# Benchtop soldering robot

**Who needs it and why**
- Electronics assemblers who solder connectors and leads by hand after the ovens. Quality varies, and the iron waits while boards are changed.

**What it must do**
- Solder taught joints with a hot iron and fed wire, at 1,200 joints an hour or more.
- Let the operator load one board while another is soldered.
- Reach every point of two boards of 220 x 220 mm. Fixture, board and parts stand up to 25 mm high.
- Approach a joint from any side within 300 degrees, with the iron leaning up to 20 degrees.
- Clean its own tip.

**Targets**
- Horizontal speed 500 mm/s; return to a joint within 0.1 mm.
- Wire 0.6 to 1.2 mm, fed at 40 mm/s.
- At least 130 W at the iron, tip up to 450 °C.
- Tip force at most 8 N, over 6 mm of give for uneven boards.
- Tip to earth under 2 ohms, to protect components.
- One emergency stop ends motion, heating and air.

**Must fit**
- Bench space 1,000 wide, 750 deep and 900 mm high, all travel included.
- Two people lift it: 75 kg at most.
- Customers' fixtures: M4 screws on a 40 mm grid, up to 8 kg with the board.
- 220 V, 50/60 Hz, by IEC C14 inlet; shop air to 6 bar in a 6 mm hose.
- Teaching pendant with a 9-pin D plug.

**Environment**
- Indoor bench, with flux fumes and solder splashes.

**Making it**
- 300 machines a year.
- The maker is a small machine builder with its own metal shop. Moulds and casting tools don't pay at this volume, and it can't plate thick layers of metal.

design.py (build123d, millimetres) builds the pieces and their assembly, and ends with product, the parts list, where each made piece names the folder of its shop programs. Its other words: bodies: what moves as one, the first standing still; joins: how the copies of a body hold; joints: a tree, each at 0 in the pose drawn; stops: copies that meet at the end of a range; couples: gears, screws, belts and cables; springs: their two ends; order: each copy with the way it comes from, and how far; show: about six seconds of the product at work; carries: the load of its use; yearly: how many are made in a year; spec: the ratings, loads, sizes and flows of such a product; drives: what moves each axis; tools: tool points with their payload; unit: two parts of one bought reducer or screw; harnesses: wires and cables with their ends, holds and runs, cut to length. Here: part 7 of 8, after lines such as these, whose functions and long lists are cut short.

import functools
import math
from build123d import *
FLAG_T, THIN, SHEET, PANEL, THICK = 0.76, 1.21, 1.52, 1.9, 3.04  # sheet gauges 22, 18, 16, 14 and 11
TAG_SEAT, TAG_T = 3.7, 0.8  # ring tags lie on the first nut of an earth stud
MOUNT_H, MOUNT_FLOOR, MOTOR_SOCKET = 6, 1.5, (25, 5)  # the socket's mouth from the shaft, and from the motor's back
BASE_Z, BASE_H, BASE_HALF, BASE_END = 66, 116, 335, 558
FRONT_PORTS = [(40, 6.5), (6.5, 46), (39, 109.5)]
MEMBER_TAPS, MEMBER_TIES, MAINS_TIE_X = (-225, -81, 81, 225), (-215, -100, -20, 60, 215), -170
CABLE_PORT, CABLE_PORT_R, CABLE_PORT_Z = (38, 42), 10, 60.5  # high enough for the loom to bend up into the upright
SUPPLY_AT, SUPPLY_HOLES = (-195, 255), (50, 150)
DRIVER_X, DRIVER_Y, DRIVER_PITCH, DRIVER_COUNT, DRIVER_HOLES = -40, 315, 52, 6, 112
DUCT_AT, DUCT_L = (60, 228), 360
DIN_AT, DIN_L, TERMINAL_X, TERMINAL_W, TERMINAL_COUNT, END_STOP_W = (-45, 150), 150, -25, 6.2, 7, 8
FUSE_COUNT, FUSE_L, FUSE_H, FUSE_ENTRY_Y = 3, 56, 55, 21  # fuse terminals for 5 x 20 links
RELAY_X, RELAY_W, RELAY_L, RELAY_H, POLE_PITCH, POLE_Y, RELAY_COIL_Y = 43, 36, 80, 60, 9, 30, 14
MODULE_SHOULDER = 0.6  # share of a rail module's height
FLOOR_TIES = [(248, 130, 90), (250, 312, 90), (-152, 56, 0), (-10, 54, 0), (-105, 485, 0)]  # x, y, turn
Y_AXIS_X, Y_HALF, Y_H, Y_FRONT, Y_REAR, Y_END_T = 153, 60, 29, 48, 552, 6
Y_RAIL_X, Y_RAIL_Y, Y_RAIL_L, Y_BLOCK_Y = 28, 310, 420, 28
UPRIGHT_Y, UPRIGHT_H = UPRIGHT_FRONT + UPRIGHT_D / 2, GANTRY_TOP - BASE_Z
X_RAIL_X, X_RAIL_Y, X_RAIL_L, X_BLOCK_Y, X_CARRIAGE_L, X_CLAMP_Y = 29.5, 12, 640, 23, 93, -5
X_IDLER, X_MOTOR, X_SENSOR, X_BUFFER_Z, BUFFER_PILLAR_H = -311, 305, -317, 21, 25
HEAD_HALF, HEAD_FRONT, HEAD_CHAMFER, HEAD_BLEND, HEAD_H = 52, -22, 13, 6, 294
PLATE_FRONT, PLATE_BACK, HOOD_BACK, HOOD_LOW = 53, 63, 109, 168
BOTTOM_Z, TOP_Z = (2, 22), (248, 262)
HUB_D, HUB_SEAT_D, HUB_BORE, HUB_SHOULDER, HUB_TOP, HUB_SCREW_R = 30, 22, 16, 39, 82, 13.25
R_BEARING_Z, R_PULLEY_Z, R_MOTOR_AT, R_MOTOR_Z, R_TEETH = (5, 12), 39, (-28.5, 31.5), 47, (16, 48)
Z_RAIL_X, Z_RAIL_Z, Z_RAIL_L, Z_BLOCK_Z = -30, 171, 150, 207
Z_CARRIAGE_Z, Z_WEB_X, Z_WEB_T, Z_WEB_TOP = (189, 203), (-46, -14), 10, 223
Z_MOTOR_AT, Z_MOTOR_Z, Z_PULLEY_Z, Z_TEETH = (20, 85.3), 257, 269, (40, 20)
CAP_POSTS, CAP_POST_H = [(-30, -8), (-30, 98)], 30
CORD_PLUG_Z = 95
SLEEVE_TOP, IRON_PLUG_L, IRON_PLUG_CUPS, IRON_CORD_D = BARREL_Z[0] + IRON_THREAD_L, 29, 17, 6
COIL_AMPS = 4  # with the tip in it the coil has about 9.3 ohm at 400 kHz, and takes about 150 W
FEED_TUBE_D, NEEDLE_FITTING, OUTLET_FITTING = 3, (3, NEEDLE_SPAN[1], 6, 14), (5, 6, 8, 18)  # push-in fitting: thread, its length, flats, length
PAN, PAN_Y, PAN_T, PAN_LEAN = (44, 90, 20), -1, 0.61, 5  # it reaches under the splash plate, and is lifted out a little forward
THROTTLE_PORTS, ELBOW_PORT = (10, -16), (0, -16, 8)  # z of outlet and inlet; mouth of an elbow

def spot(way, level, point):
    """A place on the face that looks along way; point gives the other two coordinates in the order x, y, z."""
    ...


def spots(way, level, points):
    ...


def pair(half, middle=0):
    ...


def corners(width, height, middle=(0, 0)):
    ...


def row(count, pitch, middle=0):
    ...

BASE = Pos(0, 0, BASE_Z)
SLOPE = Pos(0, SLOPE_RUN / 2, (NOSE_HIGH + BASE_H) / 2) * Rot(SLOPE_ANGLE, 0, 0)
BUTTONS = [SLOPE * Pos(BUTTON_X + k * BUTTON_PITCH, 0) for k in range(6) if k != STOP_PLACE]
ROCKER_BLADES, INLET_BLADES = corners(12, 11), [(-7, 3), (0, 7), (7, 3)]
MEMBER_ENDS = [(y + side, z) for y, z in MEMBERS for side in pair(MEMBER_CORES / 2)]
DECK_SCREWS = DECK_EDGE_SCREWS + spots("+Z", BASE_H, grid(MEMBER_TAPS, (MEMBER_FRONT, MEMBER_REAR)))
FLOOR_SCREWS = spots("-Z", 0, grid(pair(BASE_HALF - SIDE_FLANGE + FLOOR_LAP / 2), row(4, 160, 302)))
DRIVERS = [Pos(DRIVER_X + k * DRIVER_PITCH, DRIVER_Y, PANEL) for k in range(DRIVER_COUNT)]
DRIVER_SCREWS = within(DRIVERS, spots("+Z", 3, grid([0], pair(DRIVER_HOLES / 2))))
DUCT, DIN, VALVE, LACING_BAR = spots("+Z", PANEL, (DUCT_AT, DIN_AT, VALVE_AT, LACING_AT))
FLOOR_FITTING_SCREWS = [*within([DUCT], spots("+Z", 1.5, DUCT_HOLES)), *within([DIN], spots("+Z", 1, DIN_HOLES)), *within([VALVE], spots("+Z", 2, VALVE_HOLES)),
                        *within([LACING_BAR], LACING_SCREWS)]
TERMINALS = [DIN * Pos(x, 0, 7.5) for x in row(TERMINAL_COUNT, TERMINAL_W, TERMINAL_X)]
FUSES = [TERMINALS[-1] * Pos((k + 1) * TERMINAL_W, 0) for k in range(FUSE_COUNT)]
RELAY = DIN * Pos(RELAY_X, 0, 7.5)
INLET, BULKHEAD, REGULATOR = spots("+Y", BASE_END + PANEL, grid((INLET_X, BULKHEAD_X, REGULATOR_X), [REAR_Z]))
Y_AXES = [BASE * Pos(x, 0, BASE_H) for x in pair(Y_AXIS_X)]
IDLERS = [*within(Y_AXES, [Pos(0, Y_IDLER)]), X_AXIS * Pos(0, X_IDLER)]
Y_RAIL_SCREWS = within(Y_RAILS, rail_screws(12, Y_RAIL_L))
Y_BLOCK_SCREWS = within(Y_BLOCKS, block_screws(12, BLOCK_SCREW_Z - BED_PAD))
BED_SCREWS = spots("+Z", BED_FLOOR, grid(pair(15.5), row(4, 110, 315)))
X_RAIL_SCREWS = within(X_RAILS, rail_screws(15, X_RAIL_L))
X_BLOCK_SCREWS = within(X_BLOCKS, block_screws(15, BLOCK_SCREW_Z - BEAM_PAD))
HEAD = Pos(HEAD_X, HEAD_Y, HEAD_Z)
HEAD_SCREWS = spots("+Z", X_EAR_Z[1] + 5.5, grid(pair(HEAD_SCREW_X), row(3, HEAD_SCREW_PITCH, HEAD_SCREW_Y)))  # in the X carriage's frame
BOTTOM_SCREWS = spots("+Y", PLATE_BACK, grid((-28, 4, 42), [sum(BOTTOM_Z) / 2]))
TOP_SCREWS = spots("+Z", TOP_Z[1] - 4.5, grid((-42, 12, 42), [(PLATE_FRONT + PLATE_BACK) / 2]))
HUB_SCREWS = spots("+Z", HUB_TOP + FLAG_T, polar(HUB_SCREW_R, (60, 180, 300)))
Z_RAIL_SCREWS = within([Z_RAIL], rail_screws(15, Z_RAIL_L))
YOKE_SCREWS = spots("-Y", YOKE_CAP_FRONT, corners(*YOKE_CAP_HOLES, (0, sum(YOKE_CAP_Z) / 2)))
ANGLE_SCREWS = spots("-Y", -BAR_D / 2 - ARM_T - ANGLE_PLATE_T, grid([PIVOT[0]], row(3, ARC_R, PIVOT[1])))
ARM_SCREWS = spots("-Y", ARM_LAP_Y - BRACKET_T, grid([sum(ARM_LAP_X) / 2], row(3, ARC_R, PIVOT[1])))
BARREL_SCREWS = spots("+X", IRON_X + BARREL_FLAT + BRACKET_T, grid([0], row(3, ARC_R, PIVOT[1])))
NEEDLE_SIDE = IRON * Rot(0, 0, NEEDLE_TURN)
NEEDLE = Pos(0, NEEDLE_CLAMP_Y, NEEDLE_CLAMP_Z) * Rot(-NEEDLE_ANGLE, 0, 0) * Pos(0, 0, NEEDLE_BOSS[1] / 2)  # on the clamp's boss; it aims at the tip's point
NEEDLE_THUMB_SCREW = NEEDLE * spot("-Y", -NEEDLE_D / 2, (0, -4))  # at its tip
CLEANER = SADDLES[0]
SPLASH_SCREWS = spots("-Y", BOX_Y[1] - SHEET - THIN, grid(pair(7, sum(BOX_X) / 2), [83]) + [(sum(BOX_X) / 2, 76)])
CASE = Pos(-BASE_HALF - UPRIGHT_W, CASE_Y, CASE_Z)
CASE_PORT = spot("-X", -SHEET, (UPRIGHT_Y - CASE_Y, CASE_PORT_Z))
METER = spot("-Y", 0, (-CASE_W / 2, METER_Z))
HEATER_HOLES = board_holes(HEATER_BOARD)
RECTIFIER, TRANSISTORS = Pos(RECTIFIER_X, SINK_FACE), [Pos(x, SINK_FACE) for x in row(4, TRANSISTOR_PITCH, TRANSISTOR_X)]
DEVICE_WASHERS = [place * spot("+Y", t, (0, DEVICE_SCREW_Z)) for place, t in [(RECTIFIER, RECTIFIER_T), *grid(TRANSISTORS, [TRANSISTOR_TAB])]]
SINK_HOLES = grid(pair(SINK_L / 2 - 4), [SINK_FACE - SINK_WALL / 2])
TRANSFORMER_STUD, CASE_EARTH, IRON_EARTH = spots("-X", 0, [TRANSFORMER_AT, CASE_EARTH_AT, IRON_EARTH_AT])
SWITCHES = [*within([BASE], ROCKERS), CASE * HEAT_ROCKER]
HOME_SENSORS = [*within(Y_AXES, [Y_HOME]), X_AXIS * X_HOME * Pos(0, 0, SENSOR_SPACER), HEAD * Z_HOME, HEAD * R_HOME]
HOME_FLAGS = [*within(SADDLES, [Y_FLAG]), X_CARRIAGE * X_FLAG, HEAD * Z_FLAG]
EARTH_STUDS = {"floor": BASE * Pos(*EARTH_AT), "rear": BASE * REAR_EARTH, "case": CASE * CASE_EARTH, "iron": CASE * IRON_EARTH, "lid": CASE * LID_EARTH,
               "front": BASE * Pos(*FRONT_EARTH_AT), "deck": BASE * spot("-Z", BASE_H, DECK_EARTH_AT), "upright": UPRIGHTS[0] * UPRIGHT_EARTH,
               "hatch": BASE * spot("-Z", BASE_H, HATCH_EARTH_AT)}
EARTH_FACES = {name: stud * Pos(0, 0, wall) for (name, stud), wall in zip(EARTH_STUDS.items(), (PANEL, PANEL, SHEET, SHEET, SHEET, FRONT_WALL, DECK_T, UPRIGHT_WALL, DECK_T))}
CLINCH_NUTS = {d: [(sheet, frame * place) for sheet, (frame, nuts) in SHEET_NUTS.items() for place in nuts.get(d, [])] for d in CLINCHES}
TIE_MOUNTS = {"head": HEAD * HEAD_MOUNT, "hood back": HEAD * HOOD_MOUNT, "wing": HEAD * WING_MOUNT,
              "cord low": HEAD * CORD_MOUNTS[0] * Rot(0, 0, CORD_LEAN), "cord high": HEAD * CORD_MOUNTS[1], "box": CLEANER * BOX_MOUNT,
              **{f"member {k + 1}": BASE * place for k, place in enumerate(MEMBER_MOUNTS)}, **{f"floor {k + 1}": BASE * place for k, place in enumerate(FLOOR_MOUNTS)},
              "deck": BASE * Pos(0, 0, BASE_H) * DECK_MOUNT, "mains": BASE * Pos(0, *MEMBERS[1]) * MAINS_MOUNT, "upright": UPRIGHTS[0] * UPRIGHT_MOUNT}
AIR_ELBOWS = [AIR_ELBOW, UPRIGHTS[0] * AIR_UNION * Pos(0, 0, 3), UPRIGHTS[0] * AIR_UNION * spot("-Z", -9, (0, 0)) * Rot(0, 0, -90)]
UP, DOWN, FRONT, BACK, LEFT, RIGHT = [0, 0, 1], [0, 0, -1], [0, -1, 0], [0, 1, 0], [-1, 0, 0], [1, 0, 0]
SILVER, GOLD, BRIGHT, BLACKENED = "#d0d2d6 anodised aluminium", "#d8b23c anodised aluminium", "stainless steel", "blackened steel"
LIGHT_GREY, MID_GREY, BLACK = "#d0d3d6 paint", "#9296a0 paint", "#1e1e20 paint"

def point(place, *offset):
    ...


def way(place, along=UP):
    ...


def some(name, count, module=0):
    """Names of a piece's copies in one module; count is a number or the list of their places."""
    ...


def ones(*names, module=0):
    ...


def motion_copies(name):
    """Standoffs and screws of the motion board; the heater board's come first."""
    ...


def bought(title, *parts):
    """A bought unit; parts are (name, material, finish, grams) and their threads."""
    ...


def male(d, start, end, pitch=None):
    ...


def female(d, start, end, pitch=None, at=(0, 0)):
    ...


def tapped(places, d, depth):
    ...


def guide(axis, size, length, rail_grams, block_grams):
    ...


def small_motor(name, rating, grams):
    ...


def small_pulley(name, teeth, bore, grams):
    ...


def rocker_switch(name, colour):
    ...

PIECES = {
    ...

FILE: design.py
    **bought("spacer 3.2 x 6 x 25", ("R spacer", "steel", "zinc steel", 4)),
    **bought("hexagon pillar M3 x 30", ("Cap pillar", "brass", "brass", 6, male(3, -6, 0), female(3, CAP_POST_H - 7, CAP_POST_H))),
    **bought("jack post for a D socket, M3", ("Socket post", "brass", "chrome", 1, male(3, -5, 0), female(3, 1, 5))),
    **bought("shoulder screw 5 x 6, M4", ("Lever pivot", "steel", BRIGHT, 3, male(4, -5.5, 0))),
    **bought("shoulder screw 5 x 14, M4", ("Roller axle", "steel", BRIGHT, 4, male(4, -5.5, 0))),
    **bought("sintered bronze bush 5 x 8 x 12", ("Roller bush", "sintered bronze", "bronze", 2.5)),
    **bought("knurled thumb screw M4 x 13", ("Thumb screw", "steel", BLACKENED, 10, male(4, 0, 13))),
    **bought("knurled thumb screw M3 x 6", ("Needle thumb screw", "steel", BRIGHT, 3.6, male(3, 0, 6))),
    **bought("thumb screw M4 x 25 with a plastic knob", ("Outlet screw", "PA6", "white plastic", 7, male(4, 0, 25))),
    **bought("polyurethane buffer 12 x 12, 90 Shore A, with an M4 stud", ("Buffer", "TPU", "black rubber", 3, male(4, -4, 0))),
    **bought("polyurethane buffer 12 x 18, 90 Shore A, with an M4 stud", ("Y buffer", "TPU", "black rubber", 4, male(4, -4, 0))),
    **bought("hexagon pillar M4 x 25", ("Buffer pillar", "steel", "zinc steel", 11, male(4, -6, 0), female(4, BUFFER_PILLAR_H - 7, BUFFER_PILLAR_H))),
    **bought("grommet 7 / 5 for a wall of 5", ("Y lead bush", "rubber", "black rubber", 0.3)),
    **bought("grommet 7 / 5 for a wall of 8", ("X lead bush", "rubber", "black rubber", 0.4)),
    **bought("grommet 10 / 5", ("Cord grommet", "rubber", "black rubber", 1)),
    **bought("grommet 10 / 7", ("Small grommet", "rubber", "black rubber", 0.5)),
    **bought("grommet 20 / 16", ("Large grommet", "rubber", "black rubber", 1.5)),
    **bought("saddle mount for cable ties, M3", ("Tie mount", "PA6", "black plastic", 0.7)),
    **guide("X", 15, X_RAIL_L, 635, 59),
    **guide("Y", 12, Y_RAIL_L, 273, 34),
    **guide("Z", 15, Z_RAIL_L, 160, 59),
    **bought("ball screw 12 x 10, ends machined", ("Ball screw", "steel", "steel", 205, male(8, TOP_Z[1], Z_PULLEY_Z, 1)), ("Ball nut", "steel", "steel", 140)),
    **bought("ball spline 15, end machined", ("Spline shaft", "steel", "steel", 345, male(10, Z_CARRIAGE_Z[1], Z_CARRIAGE_Z[1] + 8, 1)), ("Spline nut", "steel", "steel", 65)),
    **bought("linear ball bush LM6L", ("Ball bush", "steel", "steel", 16)),
    **bought("timing pulley 3M, 20 teeth, bore 8", ("Axis pulley", "aluminium", "aluminium", 13, *tapped([spot("+X", 9, (0, 1))], 4, 5))),
    **bought("toothed idler 3M, 20 teeth, bored for two 685", ("Idler", "aluminium", "aluminium", 7)),
    **small_pulley("R motor pulley", R_TEETH[0], 5, 4),
    **small_pulley("R hub pulley", R_TEETH[1], HUB_SEAT_D, 15),
    **small_pulley("Z motor pulley", Z_TEETH[0], 5, 20),
    **small_pulley("Z screw pulley", Z_TEETH[1], 6, 5),
    **bought("timing belt 3M x 15, open, 1292 long", ("X belt", "rubber", "black rubber", 48)),
    **bought("timing belt 3M x 15, open, 928 long", ("Y belt", "rubber", "black rubber", 35)),
    **bought("timing belt GT2 x 6, 152 long", ("R belt", "rubber", "black rubber", 1.2)),
    **bought("timing belt GT2 x 6, 172 long", ("Z belt", "rubber", "black rubber", 1.4)),
    **bought("energy chain 14 x 38, R41, with end links", ("Cable chain", "PA6", "black plastic", 300)),
    **bought("stepper motor NEMA 23, 24 V, 2.8 A, 1.2 N m", ("Axis motor", "steel", BLACK, 690), ("Axis motor shaft", "steel", "steel", 16)),
    **small_motor("Z motor", "1.7 A, 0.45 N m, with a spring-set 24 V brake on its own two-pin socket", 510),
    **small_motor("R motor", "1.3 A, 0.28 N m", 220),
    **small_motor("Feed motor", "1.0 A, 0.28 N m", 220),
    **bought("slot photo sensor 24 V, NPN", ("Home sensor", "PBT", "black plastic", 3)),
    **bought("ring sensor for solder wire 24 V, NPN", ("Run-out sensor", "PBT", "black plastic", 8)),
    **bought("wire motion sensor with roller and optical disc, 24 V", ("Jam sensor", "PBT", "black plastic", 10)),
    **bought("metal push button 19, 24 V 3 A", ("Button body", "steel", "chrome", 18, male(19, -18, 0, 1)), ("Button cap", "steel", BRIGHT, 3)),
    **bought("panel nut M19 x 1", ("Button nut", "brass", "chrome", 3, female(19, 0, 3, 1))),
    **bought("emergency stop switch 16, latching, 2 NC, 250 V 3 A", ("Stop switch", "PA6", "#a81820 plastic", 12, male(16, -14, 0, 1)), ("Stop knob", "PC", "#d82030 plastic", 5)),
    **bought("panel nut M16 x 1", ("Stop nut", "PA6", "black plastic", 1, female(16, 0, 3, 1))),
    **rocker_switch("Drive", "#149060"),
    **rocker_switch("Mains", "#c81820"),
    **rocker_switch("Heater", "#801018"),
    **bought("D-sub socket, 9 pins", ("Pendant socket", "PBT", "#34588c plastic", 8)),
    **bought("power supply 220 V to 24 V, 350 W", ("Power supply", "aluminium", "aluminium", 760, *tapped(spots("-Z", 0, corners(*SUPPLY_HOLES)), 4, 5))),
    **bought("stepper driver 24 V, to 4.2 A", ("Stepper driver", "aluminium", BLACK, 250)),
    **bought("slotted wiring duct 25 x 40", ("Wiring duct", "PVC", "grey plastic", 60)),
    **bought("DIN rail 35 x 7.5", ("DIN rail", "steel", "zinc steel", 50)),
    **bought("four-wire spring terminal 2.5 mm2, 24 A, with rail clip", ("Terminal", "PA6", "grey plastic", 9)),
    **bought("four-wire spring terminal 2.5 mm2, 24 A, blue, with rail clip", ("Neutral terminal", "PA6", "#2860b8 plastic", 9)),
    **bought("four-wire earth terminal 2.5 mm2, whose clip earths the rail", ("Earth terminal", "PA6", "#78b028 plastic", 14)),
    **bought("fuse terminal 4 mm2 with a slow 6.3 A fuse 5 x 20, with rail clip", ("Fuse terminal", "PA6", "black plastic", 14)),
    **bought("end stop for terminals, with rail clip", ("End stop", "PA6", "dark grey plastic", 7)),
    **bought("contactor 4 pole 25 A, coil 24 V on A1 and A2, with rail clip", ("Stop relay", "PA6", "light grey plastic", 200)),
    **bought("IEC C14 inlet with slow 6.3 A fuse and filter, 250 V", ("Mains inlet", "PA6", "black plastic", 55)),
    **bought("fan 80 x 25, 24 V 2 W", ("Fan", "PBT", "black plastic", 75)),
    **bought("fan 60 x 15, 12 V 1.2 W", ("Controller fan", "PBT", "black plastic", 35)),
    **bought("solenoid valve 2/2, spring shut, 24 V 3 W, 8 bar", ("Air valve", "aluminium", "aluminium", 120)),
    **bought("air filter regulator with gauge and bracket, 10 bar", ("Air regulator", "aluminium", "aluminium", 220)),
    **bought("bulkhead union, push-in 6", ("Air inlet", "brass", "chrome", 22, male(14, -20, 0, 1))),
    **bought("panel nut M14 x 1", ("Air inlet nut", "brass", "chrome", 3, female(14, 0, 4, 1))),
    **bought("bulkhead connector, M5 both sides", ("Air union", "brass", "chrome", 8, male(10, -9, 0, 1), female(5, -9, 3))),
    **bought("panel nut M10 x 1", ("Air union nut", "brass", "chrome", 2, female(10, 0, 4, 1))),
    **bought("air throttle valve M8, push-in 4", ("Throttle", "brass", "brass", 18, male(8, 0, 10))),
    **bought("elbow fitting M5, push-in 4", ("Air elbow", "brass", "brass", 7, male(5, -4, 0))),
    **bought("straight fitting, M3 inside, push-in 3, all metal", ("Needle fitting", "brass", "chrome", 2.5, female(3, 0, NEEDLE_FITTING[1]))),
    **bought("straight fitting, M5 inside, push-in 3, all metal", ("Outlet fitting", "brass", "chrome", 6, female(5, 0, OUTLET_FITTING[1]))),
    **bought("temperature controller 48 x 96, type K, 220 V 5 W", ("Meter", "ABS", "#48484c plastic", 190), ("Meter display", "glass", "#dcd8e0 plastic", 5)),
    **bought("mounting clip for a 48 x 96 meter", ("Meter clip", "ABS", "white plastic", 8)),
    **bought("bridge rectifier GBU8B, 100 V 8 A", ("Rectifier", "epoxy", "black plastic", 4)),
    **bought("power MOSFET IRFI540N, 100 V 20 A", ("Power transistor", "epoxy", "black plastic", 2)),
    **bought("toroidal transformer 220 V to 36 V, 200 VA, with thermal fuse", ("Transformer", "steel", "black plastic", 2000)),
    **bought("gooseneck LED lamp 12 V 1 W", ("Lamp foot", "steel", "chrome", 80, male(8, -9, 0, 1)), ("Gooseneck", "steel", "#707074 paint", 45),
             ("Lamp head", "aluminium", "chrome", 30), ("Lamp button", "PC", "#98203c plastic", 1)),
    **bought("sheathed thermocouple type K, duplex, insulated, 1.5 x 80", ("Thermocouple", "steel", BRIGHT, 1)),
    **bought("circular socket 12, 7 pins, 5 A, shank with two flats", ("Iron socket", "brass", "chrome", 6, male(10, 2, 8, 0.75))),
    **bought("circular plug 12, 7 pins, 5 A", ("Iron plug", "brass", "chrome", 12, female(10, 2, 8, 0.75))),
    **bought("circular plug 16, 2 pins", ("Accessory plug", "brass", "chrome", 18)),
}


def put(copies, source=None, travel=30):
    step = {"put": [copies] if isinstance(copies, str) else copies}
    return {**step, "from": source, "travel": travel} if source else step


def aside(name, steps, source, travel=30):
    """Builds a group, then puts it in."""
    return [{"group": name, "steps": steps}, put(f"@{name}", source, travel)]


def bearing(name, number):
    return ones(f"{name} bearing inner", f"{name} bearing outer", module=number)


def sensor_steps(k):
    """X's sensor, the third, stands on spacers."""
    sensor = f"Home sensor-{k + 1}"
    order = [some("X sensor spacer", 2), sensor, some("X sensor screw", 2)] if k == 2 else [sensor, some("Sensor screw", 2, k - (k > 2))]
    return [put(copies, way(HOME_SENSORS[k])) for copies in order]


def mount_number(name):
    return list(TIE_MOUNTS).index(name) + 1


def mount_steps(*names):
    return [put(f"{piece}-{mount_number(name)}", way(TIE_MOUNTS[name]), 15) for name in names for piece in ("Tie mount", "Tie mount screw")]


def clinch_nuts(sheet):
    """A sheet's nuts, each with the way it comes from."""
    return {f"M{d} clinch nut-{k + 1}": way(place) for d, nuts in CLINCH_NUTS.items() for k, (name, place) in enumerate(nuts) if name == sheet}


def sheet_steps(sheet):
    nuts = clinch_nuts(sheet)
    sides = [side for side in (UP, DOWN, FRONT, BACK, LEFT, RIGHT) if side in nuts.values()]
    return [put(f"{sheet}-1"), *(put([name for name in nuts if nuts[name] == side], side, 10) for side in sides)]


def earth_stud(name):
    return f"Earth stud-{list(EARTH_STUDS).index(name) + 1}"


def earth_steps(name):
    k, place = list(EARTH_STUDS).index(name), EARTH_STUDS[name]
    return [put(earth_stud(name), way(place, DOWN)), *(put(f"{piece}-{2 * k + n}", way(place)) for n in (1, 2) for piece in ("Toothed washer", "Earth nut"))]


def flag_steps(k, flag):
    return [put(flag, way(HOME_FLAGS[k], FRONT)), put(some("Flag screw", 2, k), way(HOME_FLAGS[k], FRONT))]


def drive_steps(k, belt, carriage, block_screw):
    """Motor, idler, belt and carriage of a belt axis."""
    n, frame = k + 1, IDLERS[k]
    out, under, along = way(frame), way(frame, DOWN), way(frame, BACK)
    return [
        *aside(f"motor {n}", [put(ones("Axis motor", "Axis motor shaft", module=k)), put(f"Axis pulley-{n}", out), put(f"Axis pulley screw-{n}", way(frame, RIGHT))], under, 100),
        put(some("Motor washer", 4, k), under, 70), put(some("Motor screw", 4, k), under, 80),
        *aside(f"fork {n}", [
            put(f"Idler fork-{n}"),
            *aside(f"idler {n}", [put(f"Idler-{n}"), put(bearing("Idler", 2 * k), under), put(f"Idler spacer-{n}", out), put(bearing("Idler", 2 * k + 1), out)], along, 60),
            put(some("Idler shim", 2, k), along, 50), put(f"Idler pin-{n}", out)], out, 40),
        put(some("Fork screw", 2, k), out, 40),
        {"put": [belt], "in_place": "threaded"}, put(f"Belt clamp-{n}", out), put(f"Belt keeper-{n}", along, 40),
        *sensor_steps(k),
        *aside(f"carriage {n}", [put(carriage), *flag_steps(k, f"Home flag-{n}")], out, 40),
        put(some("Belt clamp screw", 2, k), out), put(block_screw, out)]


def y_axis_steps(k):
    n, blocks = k + 1, some("Y block", 4, k)
    return [
        put(some("Short dowel", 2, 2 + k), UP), put(f"Y bed-{n}", UP), put(some("Bed screw", BED_SCREWS, k), UP), put(f"Y lead bush-{n}", UP),
        put(some("Y rail", 2, k), UP), put(some("Y rail screw", Y_RAIL_SCREWS, k), UP),
        put(blocks[1::2], FRONT, 320), put(blocks[::2], FRONT, 260),
        *drive_steps(k, f"Y belt-{n}", f"Saddle-{n}", some("Y block screw", Y_BLOCK_SCREWS, k)),
        put(some("Buffer block", 2, k), UP), put(some("Buffer screw", 2, k), UP), put(f"Y buffer-{2 * k + 1}", BACK), put(f"Y buffer-{2 * k + 2}", FRONT),
        put(f"Tension lug-{n}", UP), put(some("Lug screw", 2, k), UP), put(f"Y jack screw-{n}", FRONT),
        put(f"Y end plate-{2 * k + 1}", FRONT), put(some("End bed screw", 2, 2 * k), FRONT),
        put(f"Y end plate-{2 * k + 2}", BACK), put(some("End bed screw", 2, 2 * k + 1), BACK),
        put(f"Y cover-{n}", UP), put(some("End cover screw", 2, 2 * k), FRONT), put(some("End cover screw", 2, 2 * k + 1), BACK)]


def each(count, steps):
    return [step for k in range(count) for step in steps(k)]


TERMINAL_COPIES = ["Terminal-1", "Neutral terminal-1", "Earth terminal-1", *some("Terminal", TERMINAL_COUNT - 2)[1:]]

BASE_STEPS = [
    put("Left side rail-1"), put("Cross member-3", RIGHT), *mount_steps(*(f"member {k + 1}" for k in range(len(MEMBER_TIES)))), put("Cross member-1", RIGHT),
    *aside("rear member", [put("Cross member-2"), *mount_steps("mains")], RIGHT), put(some("Member screw", MEMBER_ENDS), LEFT, 40),
    put("Right side rail-1", RIGHT, 70), put(some("Member screw", MEMBER_ENDS, 1), RIGHT, 40),
    *each(4, lambda k: aside(f"foot {k + 1}", [put(ones("Foot pad", "Foot stud", module=k)), put(f"Foot nut-{k + 1}", UP), put(f"Foot washer-{k + 1}", UP)], DOWN)),
    put(some("Slot nut", 2, 1) + some("Slot nut", 2, 2), BACK, 110), put(some("Slot nut", 2, 0) + some("Slot nut", 2, 3), BACK, 45),
    put(ones("Left cheek", "Right cheek"), FRONT), put(some("Cheek lug screw", 4), FRONT, 60),
    *aside("front rail", [
        put("Front rail-1"), *earth_steps("front"),
        *each(len(BUTTONS), lambda k: [put(ones("Button body", "Button cap", module=k), way(SLOPE), 40), put(f"Button nut-{k + 1}", way(SLOPE, DOWN), 50)]),
        put(ones("Stop switch", "Stop knob"), way(SLOPE), 40), put("Stop nut-1", way(SLOPE, DOWN), 50),
        put(ones("Drive switch", "Drive rocker"), FRONT, 40), put(ones("Mains switch", "Mains rocker"), FRONT, 40),
        put("Pendant socket-1", FRONT), put(some("Socket post", 2), FRONT)], FRONT, 60),
    put(some("Cheek screw", FRONT_PORTS), LEFT), put(some("Cheek screw", FRONT_PORTS, 1), RIGHT)]

# The base is wired from above; then the deck comes in from behind, with both Y axes on it, and is plugged and earthed through the open back.
DECK_STEPS = [
    {"group": "deck", "steps": [put("Deck-1"), *earth_steps("deck"), *mount_steps("deck"), *each(2, y_axis_steps)]}, put(some("Short dowel", 2, 4), UP),
    {"put": ["@deck"], "path": [[0, 0, 63], [0, 520, 0]]}, put(some("Deck screw", DECK_SCREWS), UP, 60),
    *aside("deck hatch", [put("Deck hatch-1"), *earth_steps("hatch")], UP), put(some("Deck hatch screw", 4), UP)]

GANTRY_STEPS = [
    put(some("Short dowel", 2), LEFT), *aside("left upright", [put("Left upright-1"), *earth_steps("upright"), *mount_steps("upright")], LEFT),
    put(some("Upright bolt", 4), LEFT, 45),
    put(some("Short dowel", 2, 1), RIGHT), put("Right upright-1", RIGHT), put(some("Upright bolt", 4, 1), RIGHT, 45),
    put("Port grommet-1", RIGHT), put("Port grommet-2", LEFT),
    *aside("beam", [
        put("Beam-1"), put(some("X rail", 2), FRONT), put(some("X rail screw", X_RAIL_SCREWS), FRONT, 40),
        put(some("X block", 4)[1::2], LEFT, 320), put(some("X block", 4)[::2], LEFT, 260),
        *drive_steps(2, "X belt-1", "X carriage-1", some("X block screw", X_BLOCK_SCREWS)),
        put("Cord grommet-1", DOWN), put("X lead bush-1", FRONT)], UP, 120),
    put(some("Dowel", 2), LEFT, 50), put(some("Dowel", 2, 1), RIGHT, 50),
    put(some("Beam screw", 4), LEFT, 50), put(some("Beam screw", 4, 1), RIGHT, 50), put("X jack screw-1", LEFT, 50),
    put("Buffer pillar-1", RIGHT), put("Buffer-1", RIGHT), put("Buffer-2", LEFT), put("Beam strip-1", FRONT), put(some("Strip screw", 4), FRONT)]

HEAD_STEPS = [
    put(some("Dowel", 2, 2), FRONT), put("Head plate-1", FRONT), put(some("Dowel", 2, 4), UP), put(some("Head screw", HEAD_SCREWS), FRONT), *mount_steps("wing", "cord low", "cord high"),
    put("Z rail-1", FRONT), put(some("Z rail screw", Z_RAIL_SCREWS), FRONT), put("Z block-1", UP, 60),
    *aside("R drive", [
        put("Bottom block-1"), put(some("Dowel", 2, 3), BACK),
        *aside("R hub", [
            put("R hub-1"), put("R hub pulley-1", DOWN, 40), put("Pulley screw-2", RIGHT), put("Spline nut-1", UP, 45), put("Hub key screw-1", RIGHT),
            put("R flag-1", UP), put(some("R flag screw", HUB_SCREWS), UP)], UP),
        put(bearing("Hub", 1), DOWN), put(bearing("Hub", 0), DOWN), put("Hub circlip-1", DOWN),
        put(some("R spacer", 4), UP),
        *aside("R motor", [put(ones("R motor", "R motor shaft")), put("R motor pulley-1", DOWN), put("Pulley screw-1", RIGHT)], UP, 70),
        {"put": ["R belt-1"], "in_place": "threaded"},
        put(some("R motor screw", 4), DOWN, 55), put("Hub retainer-1", DOWN), put(some("Hub retainer screw", 2), DOWN),
        *aside("sensor post", [put("Sensor post-1"), *sensor_steps(4)], RIGHT, 40), put(some("Post screw", 2), DOWN)], FRONT),
    put(some("Bottom screw", BOTTOM_SCREWS), BACK),
    *aside("Z carriage", [
        put("Z carriage-1"), put(bearing("Shaft", 0), UP), put(bearing("Shaft", 1), UP), put("Shaft retainer-1", UP), put(some("Retainer screw", 4), UP),
        put(ones("Ball screw", "Ball nut"), UP, 200), put(some("Ball nut screw", 4), UP), put(bearing("Tail", 0), DOWN), *flag_steps(3, "Z flag-1"), put("Buffer-4", DOWN)], UP, 240),
    put(some("Z block screw", 4), FRONT, 60),
    put("Spline shaft-1", DOWN, 220), put("Shaft shim-1", UP), put("Shaft nut-1", UP),
    *aside("top plate", [
        put("Top plate-1"), put(bearing("Screw", 0), UP), put(bearing("Screw", 1), UP), put("Screw retainer-1", UP), put(some("Retainer screw", 4, 1), UP),
        put(ones("Z motor", "Z motor shaft"), DOWN, 40), put(some("Z motor screw", 4), UP), *sensor_steps(3), put("Buffer-3", DOWN), *mount_steps("head")], UP, 110),
    put(some("Top screw", TOP_SCREWS), UP), put("Screw shim-1", UP), put("Screw lock nut-1", UP),
    put(ones("Z motor pulley", "Z screw pulley"), UP), put(some("Pulley screw", 2, 1), RIGHT), {"put": ["Z belt-1"], "in_place": "threaded"},
    put(some("Cap pillar", CAP_POSTS), UP)]

IRON_STEPS = [
    put("Barrel ring-1"), put("Needle post-1", DOWN), put("Needle post screw-1", UP), put("Barrel-1", UP), put(some("Ring screw", 4), DOWN, 65),
    put("Barrel bracket-1", RIGHT), put(some("Barrel washer", BARREL_SCREWS), RIGHT), put(some("Barrel screw", BARREL_SCREWS), RIGHT),
    put("Angle arm-1", RIGHT), put(some("Arm screw", ARM_SCREWS), FRONT),
    *aside("iron", [
        put("Iron handle-1"), put("Probe spring-1", DOWN, 50),
        *aside("heater", [
            put("Heater core-1"), {"put": ["Heater coil-1"], "in_place": "wound"}, put("Heater lead-1", LEFT), put("Heater lead-2", RIGHT),
            put("Heater screen-1", DOWN, 45), put("Lead insulator-1", UP, 55), put("Heater pipe-1", UP, 60),
            *aside("probe", [put("Thermocouple-1"), put("Probe collar-1", UP)], UP, 85)], DOWN, 45),
        put("Iron sleeve-1", DOWN, 85), *aside("tip", [put("Tip-1"), put("Tip jacket-1", UP), put("Tip cap-1", DOWN)], DOWN, 40), put("Tip nut-1", DOWN),
        put("Iron socket-1", UP), put("Iron socket screw-1", LEFT), put("Iron socket screw-2", RIGHT)], UP, 160),
    put("Thumb screw-1", LEFT), put("Thumb screw-2", RIGHT), put("Iron plug-1", UP),
    put("Needle clamp-1", DOWN), put("Needle screw-1", way(NEEDLE_SIDE, RIGHT)),
    *aside("needle", [put("Needle-1"), put("Needle fitting-1", way(NEEDLE_SIDE * NEEDLE))], way(NEEDLE_SIDE * NEEDLE), 60),
    put("Needle thumb screw-1", way(NEEDLE_SIDE * NEEDLE_THUMB_SCREW), 10)]

HOLDER_STEPS = [
    *aside("holder", [
        put("Yoke-1"), put(some("Ball bush", 2), UP, 40), put("Bush screw-1", LEFT), put("Bush screw-2", RIGHT), put(some("Cushion spring", 2), DOWN),
        put("Cushion bar-1", DOWN), put(some("Cushion pin", 2), UP, 65), put("Pin screw-1", LEFT), put("Bar screw-1", RIGHT)], DOWN, 50),
    put("Yoke cap-1", FRONT), put(some("Yoke screw", YOKE_SCREWS), FRONT),
    *aside("barrel", IRON_STEPS, FRONT, 80), put("Angle plate-1", FRONT), put(some("Angle screw", ANGLE_SCREWS), FRONT)]

FEEDER_STEPS = [
    *aside("feeder", [
        put("Feeder body-1"), put("Lever stop-1", FRONT, 40), put("Inlet guide-1", UP),
        put(ones("Feed motor", "Feed motor shaft"), BACK), put(some("Feed motor screw", 4), FRONT, 40),
        *aside("drive roller", [put("Drive roller-1"), put("Feed gear-1", BACK)], FRONT), put("Roller screw-1", RIGHT, 10),
        {"group": "lever", "steps": [
            put("Pressure roller-1"), put("Roller bush-1", FRONT), put("Piercing wheel-1", BACK), put("Roller ring-1", BACK), put("Feed gear-2", BACK),
            put("Pressure lever-1", BACK), put("Roller axle-1", FRONT)]},
        {"put": ["@lever"], "path": [[1.5, 0, 0], [0, -30, 0]]},
        put("Lever pivot-1", FRONT), put("Lever spring-1", RIGHT), *aside("pressure knob", [put("Pressure knob-1"), put("Knob lock nut-1", LEFT)], RIGHT),
        put(ones("Run-out sensor", "Jam sensor"), FRONT), put(some("Wire sensor screw", 4), FRONT, 40),
        put("Outlet guide-1", DOWN), put("Outlet fitting-1", DOWN), put("Outlet screw-1", RIGHT),
        *aside("feeder plate", [put("Feeder plate-1"), put("Small grommet-1", BACK), put("Feeder housing-1", FRONT)], BACK, 40),
        put(some("Feeder tie screw", 4), BACK, 55), put("Feeder cover-1", FRONT), put(some("Feeder cover screw", 2), FRONT)], FRONT, 90),
    put(some("Feeder plate screw", 4), FRONT), put(some("Feeder flange screw", 3), FRONT, 90),
    put("Spool spindle-1", FRONT), put("Spool collar-1", FRONT, 100), put("Collar screw-1", DOWN, 15),
    put("Brake washer-1", FRONT, 40), put("Brake spring-1", FRONT, 40), put("Spool nut-1", FRONT), put("Spool lock nut-1", FRONT)]

CLEANER_STEPS = [
    put("Cleaner shelf-1", LEFT), put(some("Cleaner shelf screw", 2), LEFT),
    *aside("cleaner", [
        *sheet_steps("Cleaner back"), *aside("cleaner wall", sheet_steps("Cleaner wall"), RIGHT), put("Nozzle bar-1", FRONT), put(some("Nozzle bar screw", 2), BACK),
        put("Throttle-1", DOWN), put("Nozzle post-1", UP), put("Nozzle post screw-1", DOWN), put("Nozzle block-1", UP), put("Nozzle screw-1", BACK, 15),
        put("Air nozzle-1", BACK, 15), put("Air elbow-1", FRONT), *mount_steps("box")], UP),
    put(some("Cleaner screw", 2), UP, 20), put("Splash plate-1", UP, 80), put(some("Splash screw", SPLASH_SCREWS), FRONT, 20)]

CONTROLLER_STEPS = [
    *aside("controller", [
        *sheet_steps("Controller case"), put([*some("Standoff", HEATER_HOLES), "Transformer stud-1", "Large grommet-2"], RIGHT, 40),
        *earth_steps("case"), *earth_steps("iron"),
        put("Controller fan-1", FRONT), put(some("Controller fan screw", 4), BACK), put(some("Controller fan nut", 4), FRONT),
        put("Transformer-1", LEFT, 130), put("Transformer washer-1", LEFT), put("Transformer nut-1", LEFT),
        *aside("heater board", [
            put("Heat sink-1"), put(["Rectifier-1", *some("Power transistor", TRANSISTORS)], BACK),
            put(some("Device washer", DEVICE_WASHERS), BACK, 5), put(some("Device screw", DEVICE_WASHERS), BACK, 11),
            put("Heater board-1", RIGHT), put(some("Sink screw", SINK_HOLES), RIGHT)], LEFT, 130),
        put(some("Board screw", HEATER_HOLES), LEFT), put(ones("Heater switch", "Heater rocker"), FRONT, 40)], LEFT),
    put(some("Case screw", 4), LEFT),
    put(ones("Meter", "Meter display"), FRONT, 80), {"put": ["Meter clip-1"], "path": [[0, 80, 0], [-100, 0, 0]]}]

FLOOR_STEPS = [
    *aside("floor", [
        *sheet_steps("Floor"), put(motion_copies("Standoff"), DOWN), *earth_steps("floor"),
        *mount_steps(*(f"floor {k + 1}" for k in range(len(FLOOR_TIES)))), put("Power supply-1", UP), put(some("Supply screw", 4), DOWN),
        put(some("Stepper driver", DRIVERS), UP), put(some("Driver screw", DRIVER_SCREWS), UP),
        put("Motion board-1", UP), put(motion_copies("Board screw"), UP),
        put(ones("Wiring duct", "DIN rail", "Air valve", "Lacing bar"), UP), put(some("Fitting screw", FLOOR_FITTING_SCREWS), UP),
        *[put(terminal, UP) for terminal in TERMINAL_COPIES + some("Fuse terminal", FUSES)], put(some("End stop", 2), UP), put("Stop relay-1", UP)], DOWN, 90),
    put(some("Floor screw", FLOOR_SCREWS), DOWN)]

REAR_STEPS = [
    *aside("rear panel", [
        *sheet_steps("Rear panel"), *earth_steps("rear"), put(ones("Mains inlet", "Air regulator", "Air inlet"), BACK, 60), put(some("Inlet screw", 2) + some("Regulator screw", 2), BACK),
        put(ones("Fan", "Air inlet nut"), FRONT), put(some("Fan screw", 4), BACK, 40), put(some("Fan nut", 4) + some("Inlet nut", 2), FRONT, 60)], BACK, 60),
    put(some("Rear screw", 4), BACK)]

HOOD_STEPS = [
    *aside("hood", [
        *sheet_steps("Hood"), put("Large grommet-1", LEFT), *mount_steps("hood back"),
        *aside("chain shelf", sheet_steps("Chain shelf"), BACK), put(some("Shelf screw", 2), BACK)], BACK, 70),
    put(some("Hood screw", 2), LEFT), put(some("Hood screw", 2, 1), RIGHT)]

CHAIN_STEPS = [put("Cable chain-1", BACK, 60), put(some("Chain screw", 4), UP)]

HEAD_COVER_STEPS = [
    put("Head cover-1", FRONT, 90), put(some("Head cover screw", 2), LEFT), put(some("Head cover screw", 2, 1), RIGHT),
    *aside("head cap", sheet_steps("Head cap"), UP), put(some("Head cap screw", CAP_POSTS), UP), put(some("Cap tab screw", 2), LEFT), put(some("Cap tab screw", 2, 1), RIGHT)]

CLOSING_STEPS = [
    *aside("cable hatch", [put("Cable hatch-1"), put("Air union-1", RIGHT), put("Air union nut-1", LEFT), put("Air elbow-2", RIGHT), put("Air elbow-3", LEFT)], RIGHT),
    put(some("Cable hatch screw", 4), RIGHT),
    put("Motor hatch-1", BACK), put(some("Motor hatch screw", 4), BACK),
    put("Side cover-1", LEFT), put(some("Side cover screw", 4), LEFT), put("Side cover-2", RIGHT), put(some("Side cover screw", 4, 1), RIGHT),
    put(some("Upright cap", 2), UP), put(some("Upright cap screw", 4), UP),
    {"group": "lid", "steps": [put("Controller lid-1"), *earth_steps("lid"), put(ones("Lamp foot", "Gooseneck", "Lamp head", "Lamp button"), UP), put("Lamp nut-1", DOWN)]},
    {"put": ["@lid"], "path": [[0, -8, 0], [-180, 0, 0]]},
    put(some("Lid screw", 4), DOWN), put(some("Lid screw", 4, 1), UP),
    put(some("Table", 2), UP), put(some("Table screw", 8), UP), put(some("Table skirt", 2), BACK), put(some("Skirt screw", 4), BACK),
    put("Accessory plug-1", RIGHT), put("Dross pan-1", way(CLEANER * Rot(PAN_LEAN, 0, 0)), 100)]


def copies_in(steps):
    """All copies that these steps put."""
    return [name for step in steps for name in (copies_in(step["steps"]) if "group" in step else step["put"]) if name[0] != "@"]


def carriage_parts(k):
    return [*ones("Belt clamp", "Belt keeper", "Home flag", module=k), *some("Belt clamp screw", 2, k), *some("Flag screw", 2, k)]


def table_parts(k):
    return [*ones("Saddle", "Table", "Table skirt", module=k), *carriage_parts(k), *some("Y block", 4, k), *some("Y block screw", Y_BLOCK_SCREWS, k),
            *some("Table screw", 4, k), *some("Skirt screw", 2, k)]


BELT_AXES = [("y1", "left table", "Y belt-1"), ("y2", "right table", "Y belt-2"), ("x", "head", "X belt-1")]
ROCKER_NAMES = ("Drive", "Mains", "Heater")
HEAD_BODIES = {
    "z carriage": [*ones("Z carriage", "Z block", "Ball nut", "Z flag"), "Buffer-4", *some("Flag screw", 2, 3), *some("Z block screw", 4), *some("Ball nut screw", 4),
                   *some("Shaft bearing outer", 2), "Shaft retainer-1", *some("Retainer screw", 4)],
    "z screw": [*ones("Ball screw", "Tail bearing inner", "Screw shim", "Screw lock nut", "Z screw pulley"), "Pulley screw-4", *some("Screw bearing inner", 2)],
    "z rotor": ["Z motor shaft-1", "Z motor pulley-1", "Pulley screw-3"],
    "r shaft": [*ones("Spline shaft", "Shaft shim", "Shaft nut", "Yoke", "Yoke cap"), *some("Shaft bearing inner", 2), *some("Yoke screw", YOKE_SCREWS),
                *some("Ball bush", 2), *some("Bush screw", 2), *some("Cushion spring", 2)],
    "r hub": [*ones("R hub", "Spline nut", "Hub circlip", "Hub key screw", "R flag", "R hub pulley"), "Pulley screw-2", *some("Hub bearing inner", 2), *some("R flag screw", HUB_SCREWS)],
    "r rotor": ["R motor shaft-1", "R motor pulley-1", "Pulley screw-1"],
    "cushion": ["Cushion bar-1", "Angle plate-1", *some("Cushion pin", 2), "Pin screw-1", "Bar screw-1", *some("Angle screw", ANGLE_SCREWS)],
    "iron": copies_in(IRON_STEPS),
    "drive roller": ones("Feed motor shaft", "Drive roller", "Feed gear", "Roller screw"),
    "pressure lever": ones("Pressure lever", "Roller axle"),
    "pressure roller": [*ones("Pressure roller", "Piercing wheel", "Roller ring", "Roller bush"), "Feed gear-2"],
}
ON_HEAD = copies_in(HEAD_STEPS + FEEDER_STEPS + HOOD_STEPS + HEAD_COVER_STEPS)


def joint(name, kind, on, moves, place, axis=UP, **words):
    return {"name": name, "type": kind, "on": on, "moves": moves, "at": point(place), "axis": way(place, axis), **words}


def seated(name, side, seat, module=0):
    """The pressed rings of a pair of bearings. Their other rings slip on, so that no press force passes the balls. A k5 shaft is drawn at its nominal size"""
    return [[ring_copy, seat, "press"] for ring_copy in some(f"{name} bearing {side}", 2, module)]


# ---- Wiring and air
# 220 V, 3.6 A: inlet with 6.3 A fuse, mains rocker, terminals 1 and 2; from there the 24 V supply, and the heater rocker with meter and transformer (harness Power).
# Earth: inlet, studs on rear panel and floor, terminal 3; from there the supply, the studs of front rail, deck and deck hatch, and those of iron, left upright, controller case and lid (Power);
# from its stud to the iron (Gantry, Iron cord); from the upright through ribbed washers to the rest of the frame.
# 24 V, 11 A of the supply's 14.6: in 2.5 mm2 to three 6.3 A fuses, which guard the 1 mm2 wires behind them. Fuses 1 and 2 each feed three drivers,
# through poles 1 and 2 of the stop relay and terminals 4 and 5; fuse 3 feeds the motion board, which has its own of 2.5 A (Power).
# The relay's coil (A1, A2), Z brake, air valve, accessory outlet and the heater's release lie behind the emergency stop, the drive rocker and the relay's own pole 4,
# which button 5 bridges to reset (Panel, Power).
# 36 V, 5.5 A from the transformer: heater board, which drives 4 A at 400 kHz through the iron's coil as the meter asks (Power, Gantry, Iron cord).
# One of the iron's two thermocouples goes straight to the meter, the other to the heater board's cut-out at 550 C, each in a screened pair (Gantry, Iron cord).
# Drivers 1 to 3: Z 1.7 A, R 1.3 A, feed 1 A (Gantry). Drivers 4 to 6: Y1, Y2, X, each 2.8 A (Axes, Y1, Y2, X). Step and direction: motion board (Steps).
# Motion board: Z brake, X, Z and R home, run-out and jam sensors, accessory outlet, link to the heater board (Gantry); Y homes, fan, air valve (Axes);
# buttons, stop and pendant (Panel, Pendant). Lamp and controller fan have their 12 V from the heater board.
# Air, 6 bar: regulator, inlet, valve, union on the left upright, throttle, nozzle.
SIDE_PORTS = [BASE * Pos(x, UPRIGHT_Y, CABLE_PORT_Z) for x in pair(BASE_HALF)]
AXES = ("z", "r", "feed", "y1", "y2", "x")  # in the order of their drivers
PHASES = (("A+", "black"), ("A-", "green"), ("B+", "red"), ("B-", "blue"))
COIL_CORES, EARTH_CORE = [("coil a", "red", COIL_AMPS), ("coil b", "black", COIL_AMPS)], ("PE", "green-yellow", 0)
COUPLE_PINS = {"couple": (4, 5), "guard": (6, 7)}  # the meter's and the cut-out's, in the iron's plugs
LIVE, NEUTRAL, EARTH, PLUS, MINUS, UNFUSED = "0.75 mm2 brown", "0.75 mm2 blue", "1 mm2 green-yellow", "1 mm2 red", "1 mm2 black", "2.5 mm2 red"


def end(on, by, place, at, out, row=None, **words):
    """A harness's end; at, out and row are given in the frame of place."""
    return {"on": on, "by": by, "at": point(place, *at), "out": way(place, out), **({"row": way(place, row)} if row else {}), **words}


def ferrules(on, place, at, out, row, pitch):
    return end(on, "ferrule", place, at, out, row, pitch=pitch, fitted_in_place=True)


def blades(on, place, tips, depth):
    return end(on, "spade 6.3", place, (*tips[0], -depth), DOWN, pins={str(k + 1): point(place, *tip, -depth) for k, tip in enumerate(tips)}, fitted_in_place=True)


def earth_end(name, out, tags_below=0):
    return end(earth_stud(name), "ring M4", EARTH_FACES[name], (0, 0, TAG_SEAT + tags_below * TAG_T), out, UP, fitted_in_place=True)


def board_end(board, socket, **words):
    return {"board": f"{board} board-1", "ref": f"J{socket}", **words}


def driver_end(axis, y):
    k = AXES.index(axis)
    return ferrules(f"Stepper driver-{k + 1}", BASE * DRIVERS[k], (2, y, 72), LEFT, BACK, 5.08)


def motor_end(copy, case, length, pins=6, **words):
    return end(copy, f"JST PH {pins}", case, (0, -MOTOR_SOCKET[0], MOTOR_SOCKET[1] - length), FRONT, RIGHT, fitted_in_place=True, **words)


def sensor_end(k, at, out):
    return end(f"Home sensor-{k + 1}", "solder", HOME_SENSORS[k], at, out, UP, pitch=2, after=f"Home sensor-{k + 1}", fitted_in_place=True)


def elbow_end(k):
    return end(f"Air elbow-{k + 1}", "fitting", AIR_ELBOWS[k], ELBOW_PORT, FRONT)


def deck_plug(k, out, mate):
    """One of the inline plugs at which the deck parts from the base."""
    return {"by": "Micro-Fit 2x4", "at": point(Y_AXES[k], -Y_AXIS_X * (k - 0.5), 485, -40), "out": out, "mates": mate, "fitted_in_place": True}


def cord_plug(out, mate):
    """The inline plug at which the iron's cord is changed"""
    return {"by": "Micro-Fit 2x4", "at": point(HEAD, -HEAD_HALF - MOUNT_H - IRON_CORD_D / 2, (PLATE_FRONT + PLATE_BACK) / 2, CORD_PLUG_Z), "out": out, "body": "head",
            "mates": mate, "fitted_in_place": True}


def tied(d, *names):
    return {name: {"tie": f"Tie mount-{mount_number(name)}", "at": point(TIE_MOUNTS[name], 0, 0, MOUNT_H + d / 2), "along": way(TIE_MOUNTS[name], RIGHT)} for name in names}


def branch(place, at, along):
    return {"at": point(place, *at), "along": along}


def led(frame, *points):
    return [point(frame, *at) for at in points]


def covered(cover, *via):
    return {"via": list(via), "cover": cover}


def cable(kind, d, start, finish, cores, start_pins=None, first=1):
    """cores: (net, colour, amps); at the far end they lie side by side from pin first."""
    return {"kind": kind, "d": d, "from": start, "to": finish,
            "cores": [[net, str(start_pins[k] if start_pins else k + 1), str(first + k), colour, amps] for k, (net, colour, amps) in enumerate(cores)]}


def phases(axis, amps):
    return [(f"{axis} {net}", colour, amps) for net, colour in PHASES]


def sensor_cores(name):
    return [("+24V", "brown", 0.03), ("0V", "blue", 0.03), (name, "black", 0.01)]


def single_wires(size, start, finish, cores, first=1, start_pin=1):
    return [[net, f"{start}.{start_pin + k}", f"{finish}.{first + k}", f"{size} {colour}", amps] for k, (net, colour, amps) in enumerate(cores)]


def sensor_cable(name, finish, first, start=None, start_pins=None):
    return cable("3x0.14 robot cable", 2.8, start or name, finish, sensor_cores(name), start_pins, first)


def couple_cores(name):
    return [(f"{name} +", "green", 0.001), (f"{name} -", "white", 0.001)]


def couple_cable(name, size, d, start, finish, first=1):
    """A twisted pair of type K extension wire. Its screen goes to the earth pin of the cord's inline plug"""
    return cable(f"2x{size} screened robot cable", d, start, finish, couple_cores(name), COUPLE_PINS[name], first)


def hose(name, size, start, finish, run, plastic="PU", **words):
    return {"name": name, "ends": {"in": start, "out": finish}, "runs": [["in", *run, "out"]],
            "cables": [{"kind": f"white {plastic} hose {size[0]}x{size[1]}", "d": size[0], "from": "in", "to": "out"}], **words}


def duct_x(k):
    """Where the wires of a driver leave the duct."""
    return DRIVER_X + (k - 0.5) * DRIVER_PITCH


POWER = {
    "name": "Power", "after": "Chain screw-1",
    "ends": {
        "inlet": blades("Mains inlet-1", BASE * INLET, INLET_BLADES, 54),
        "mains switch": blades("Mains switch-1", SWITCHES[1], ROCKER_BLADES, 29), "heater switch": blades("Heater switch-1", SWITCHES[2], ROCKER_BLADES, 29),
        **{f"{name} stud": earth_end(name, out) for name, out in (("floor", LEFT), ("rear", FRONT), ("case", BACK), ("lid", BACK), ("front", LEFT), ("deck", RIGHT), ("upright", FRONT))},
        "iron stud": earth_end("iron", RIGHT, 1), "hatch stud": earth_end("hatch", LEFT),
        **{f"terminal {k + 1}": ferrules(TERMINAL_COPIES[k], BASE * place, (0, 0, 38), UP, BACK, 5) for k, place in enumerate(TERMINALS)},
        **{f"supply {name}": ferrules("Power supply-1", BASE * Pos(*SUPPLY_AT, PANEL), (x, -105, 14), FRONT, RIGHT, 9.5) for name, x in zip(("in", "minus", "plus"), row(3, 28.5))},
        **{f"fuse {k + 1} {name}": ferrules(f"Fuse terminal-{k + 1}", BASE * place, (0, y, MODULE_SHOULDER * FUSE_H), UP, RIGHT, TERMINAL_W)
           for k, place in enumerate(FUSES) for name, y in zip(("in", "out"), pair(FUSE_ENTRY_Y))},
        **{f"relay {name}": ferrules("Stop relay-1", BASE * RELAY, (0, y, MODULE_SHOULDER * RELAY_H), UP, RIGHT, POLE_PITCH) for name, y in zip(("in", "out"), pair(POLE_Y))},
        "relay coil": end("Stop relay-1", "ferrule", BASE * RELAY, (0, RELAY_COIL_Y, RELAY_H), UP, fitted_in_place=True,
                          pins={pin: point(BASE * RELAY, x, RELAY_COIL_Y, RELAY_H) for pin, x in zip(("A1", "A2"), row(2, POLE_PITCH))}),
        **{f"{axis} driver": driver_end(axis, 19) for axis in AXES},
        "board": board_end("Motion", 1),
        "meter supply": ferrules("Meter-1", CASE * METER, (-11, 25, -72), DOWN, BACK, 7), "meter": ferrules("Meter-1", CASE * METER, (11, -15, -72), DOWN, BACK, 7),
        **{name: end("Transformer-1", "lead", CASE * TRANSFORMER_STUD, (50, 0, z), RIGHT) for name, z in (("primary", 36), ("secondary", 18))},
        "heater supply": board_end("Heater", 1), "heater meter": board_end("Heater", 3),
    },
    "holds": {
        **tied(6, "floor 1", "floor 2", "mains", "upright"),
        "terminals": branch(BASE * DIN, (-35, 62, 75), BACK), "supply": branch(BASE * DIN, (-80, -45, 50), [0.7, 0.7, 0]),
        **{f"duct {k + 1}": branch(BASE, (duct_x(k) - 15 * bool(k), DUCT_AT[1] + 4, 12 if k else 30), RIGHT) for k in range(DRIVER_COUNT)},
        "duct end": branch(BASE * DUCT, (DUCT_L / 2 - 10, 0, 12), RIGHT), "rear": branch(BASE, (245, 440, 55), BACK),
        "case": branch(CASE, (-85, 115, 240), DOWN), "case low": branch(CASE, (-72, 85, 148), DOWN),
    },
    "runs": [
        *[[f"terminal {k + 1}", length, "terminals"] for k, length in enumerate((80, 80, 80, 80, 80, 85, 85))],
        ["supply in", 130, "supply"], ["supply minus", 100, "supply"], ["supply plus", 80, "supply"], covered("ties", "supply", 130, "terminals"),
        *[[f"fuse {k + 1} in", length, "supply"] for k, length in enumerate((100, 105, 115))], *[[f"fuse {k + 1} out", length, "terminals"] for k, length in enumerate((70, 75, 80))],
        ["relay in", 150, *led(BASE * RELAY, (-22, 0, 78)), "terminals"], ["relay out", 100, "terminals"], ["relay coil", 110, "terminals"],
        ["terminals", 240, *led(BASE, (-150, 205, 92), (-160, 140, 96)), "hatch stud"],  # with slack to stand the hatch on its edge
        ["terminals", 56, "duct 1"],
        {"via": ["duct 1", 44, "duct 2", DRIVER_PITCH, "duct 3", DRIVER_PITCH, "duct 4", DRIVER_PITCH, "duct 5", DRIVER_PITCH, "duct 6", 51, "duct end"], "in": "Wiring duct-1"},
        *[covered("twisted", f"duct {k + 1}", length, *led(BASE * DRIVERS[k], (-26, -55, 42), (-28, 0, 58)), f"{axis} driver")
          for k, (axis, length) in enumerate(zip(AXES, (135, 150, 150, 150, 150, 150)))],
        ["duct 3", 150, *led(BASE * DUCT, (-10, -30, 58)), "board"],
        covered("sleeve", "duct end", 120, "floor 1", 90, "mains switch"), covered("sleeve", "duct end", 100, "floor 2", 149, *led(BASE, (250, 380, 52)), "rear"),
        ["rear", 65, "inlet"], ["rear", 100, *led(BASE, (205, 468, 28)), "floor stud"], ["rear", 150, *led(BASE, (228, 520, 28)), "rear stud"],
        ["rear", 120, *led(BASE, (262, 485, 85)), "deck stud"], ["floor 1", 128, *led(BASE, (250, 60, 22), (256, 26, 14)), "front stud"],
        covered("sleeve", "terminals", 235, *led(BASE, (-115, 330, 66)), "mains", 385, *led(SIDE_PORTS[0], (50, 4, 2), (10, 5, 0), (-18, 9, 40)), "upright",
                320, *led(SIDE_PORTS[0], (-12, 8, 320)), *led(CASE * CASE_PORT, (0, 3, 2)), "case"),
        ["case", 90, "meter supply"], ["case", 60, "meter"], ["case", 90, "heater meter"], ["case", 148, *led(CASE, (-42, 124, 305)), "iron stud"], ["case", 105, "case low"],
        ["case low", 150, *led(CASE, (-94, 80, 60)), "heater switch"], ["case low", 65, "primary"], ["case low", 80, "secondary"],
        ["case low", 75, "heater supply"], ["case low", 105, "case stud"], ["case low", 130, "lid stud"], ["case low", 85, "upright stud"],
    ],
    "wires": [
        ["L in", "inlet.1", "mains switch.1", LIVE, 3.6], ["N in", "inlet.3", "mains switch.2", NEUTRAL, 3.6],
        ["L", "mains switch.3", "terminal 1.1", LIVE, 3.6], ["N", "mains switch.4", "terminal 2.1", NEUTRAL, 3.6],
        ["L", "terminal 1.2", "supply in.1", LIVE, 2.6], ["N", "terminal 2.2", "supply in.2", NEUTRAL, 2.6],
        ["L", "terminal 1.3", "heater switch.1", LIVE, 1], ["N", "terminal 2.3", "heater switch.2", NEUTRAL, 1],
        ["L heater", "heater switch.3", "meter supply.1", LIVE, 1], ["N heater", "heater switch.4", "meter supply.2", NEUTRAL, 1],
        ["L heater", "heater switch.3", "primary.1", LIVE, 1], ["N heater", "heater switch.4", "primary.2", NEUTRAL, 1],
        *[["PE", a, b, EARTH] for a, b in (("inlet.2", "rear stud.1"), ("rear stud.1", "floor stud.1"), ("floor stud.1", "terminal 3.1"), ("terminal 3.2", "supply in.3"),
                                           ("terminal 3.3", "iron stud.1"), ("iron stud.1", "upright stud.1"), ("upright stud.1", "case stud.1"), ("case stud.1", "lid stud.1"),
                                           ("terminal 3.4", "front stud.1"), ("front stud.1", "deck stud.1"), ("deck stud.1", "hatch stud.1"))],
        *[[f"36V {pin}", f"secondary.{pin}", f"heater supply.{pin}", "1 mm2 yellow", 5.5] for pin in (1, 2)],
        *[[net, f"meter.{k + 1}", f"heater meter.{k + 1}", f"AWG24 {colour}", 0.02] for k, (net, colour) in
          enumerate((("heat +", "orange"), ("heat -", "grey"), ("ready", "violet"), ("0V", "black")))],
        *[["+24V supply", f"supply plus.{k + 1}", f"fuse {k + 1} in.1", UNFUSED, amps] for k, amps in enumerate((4.5, 4.5, 2))],
        *[["+24V in", f"fuse {pin} out.1", f"relay in.{pin}", PLUS, 4.5] for pin in (1, 2)],
        *[["+24V drives", f"relay out.{pin}", f"terminal {3 + pin}.1", PLUS, 4.5] for pin in (1, 2)],
        *[["0V", f"supply minus.{pin}", f"terminal {5 + pin}.1", MINUS, 4.5] for pin in (1, 2)],
        *[["+24V drives", f"terminal {4 + k % 2}.{2 + k // 2}", f"{axis} driver.2", PLUS, 1.5] for k, axis in enumerate(AXES)],
        *[["0V", f"terminal {6 + k % 2}.{2 + k // 2}", f"{axis} driver.1", MINUS, 1.5] for k, axis in enumerate(AXES)],
        ["+24V in", "fuse 3 out.1", "board.1", PLUS, 2], ["0V", "supply minus.3", "board.2", MINUS, 2],
        ["drives on", "board.3", "relay coil.A1", "0.5 mm2 orange", 0.2], ["0V", "board.4", "relay coil.A2", "0.5 mm2 black", 0.2],
        ["armed", "board.5", "relay in.4", "0.5 mm2 red", 1.6], ["drives on", "board.6", "relay out.4", "0.5 mm2 orange", 1.6],
    ],
}

# Each step lead's tie on the lacing bar: its x, the lead's heading there, and the lengths before and behind it
STEP_TIES = [(-55, 174, 149, 145), (-30, 172, 140, 118), (-39, 120, 149, 53), (13, 122, 122, 54), (62, 110, 100, 54), (114, 110, 85, 54)]
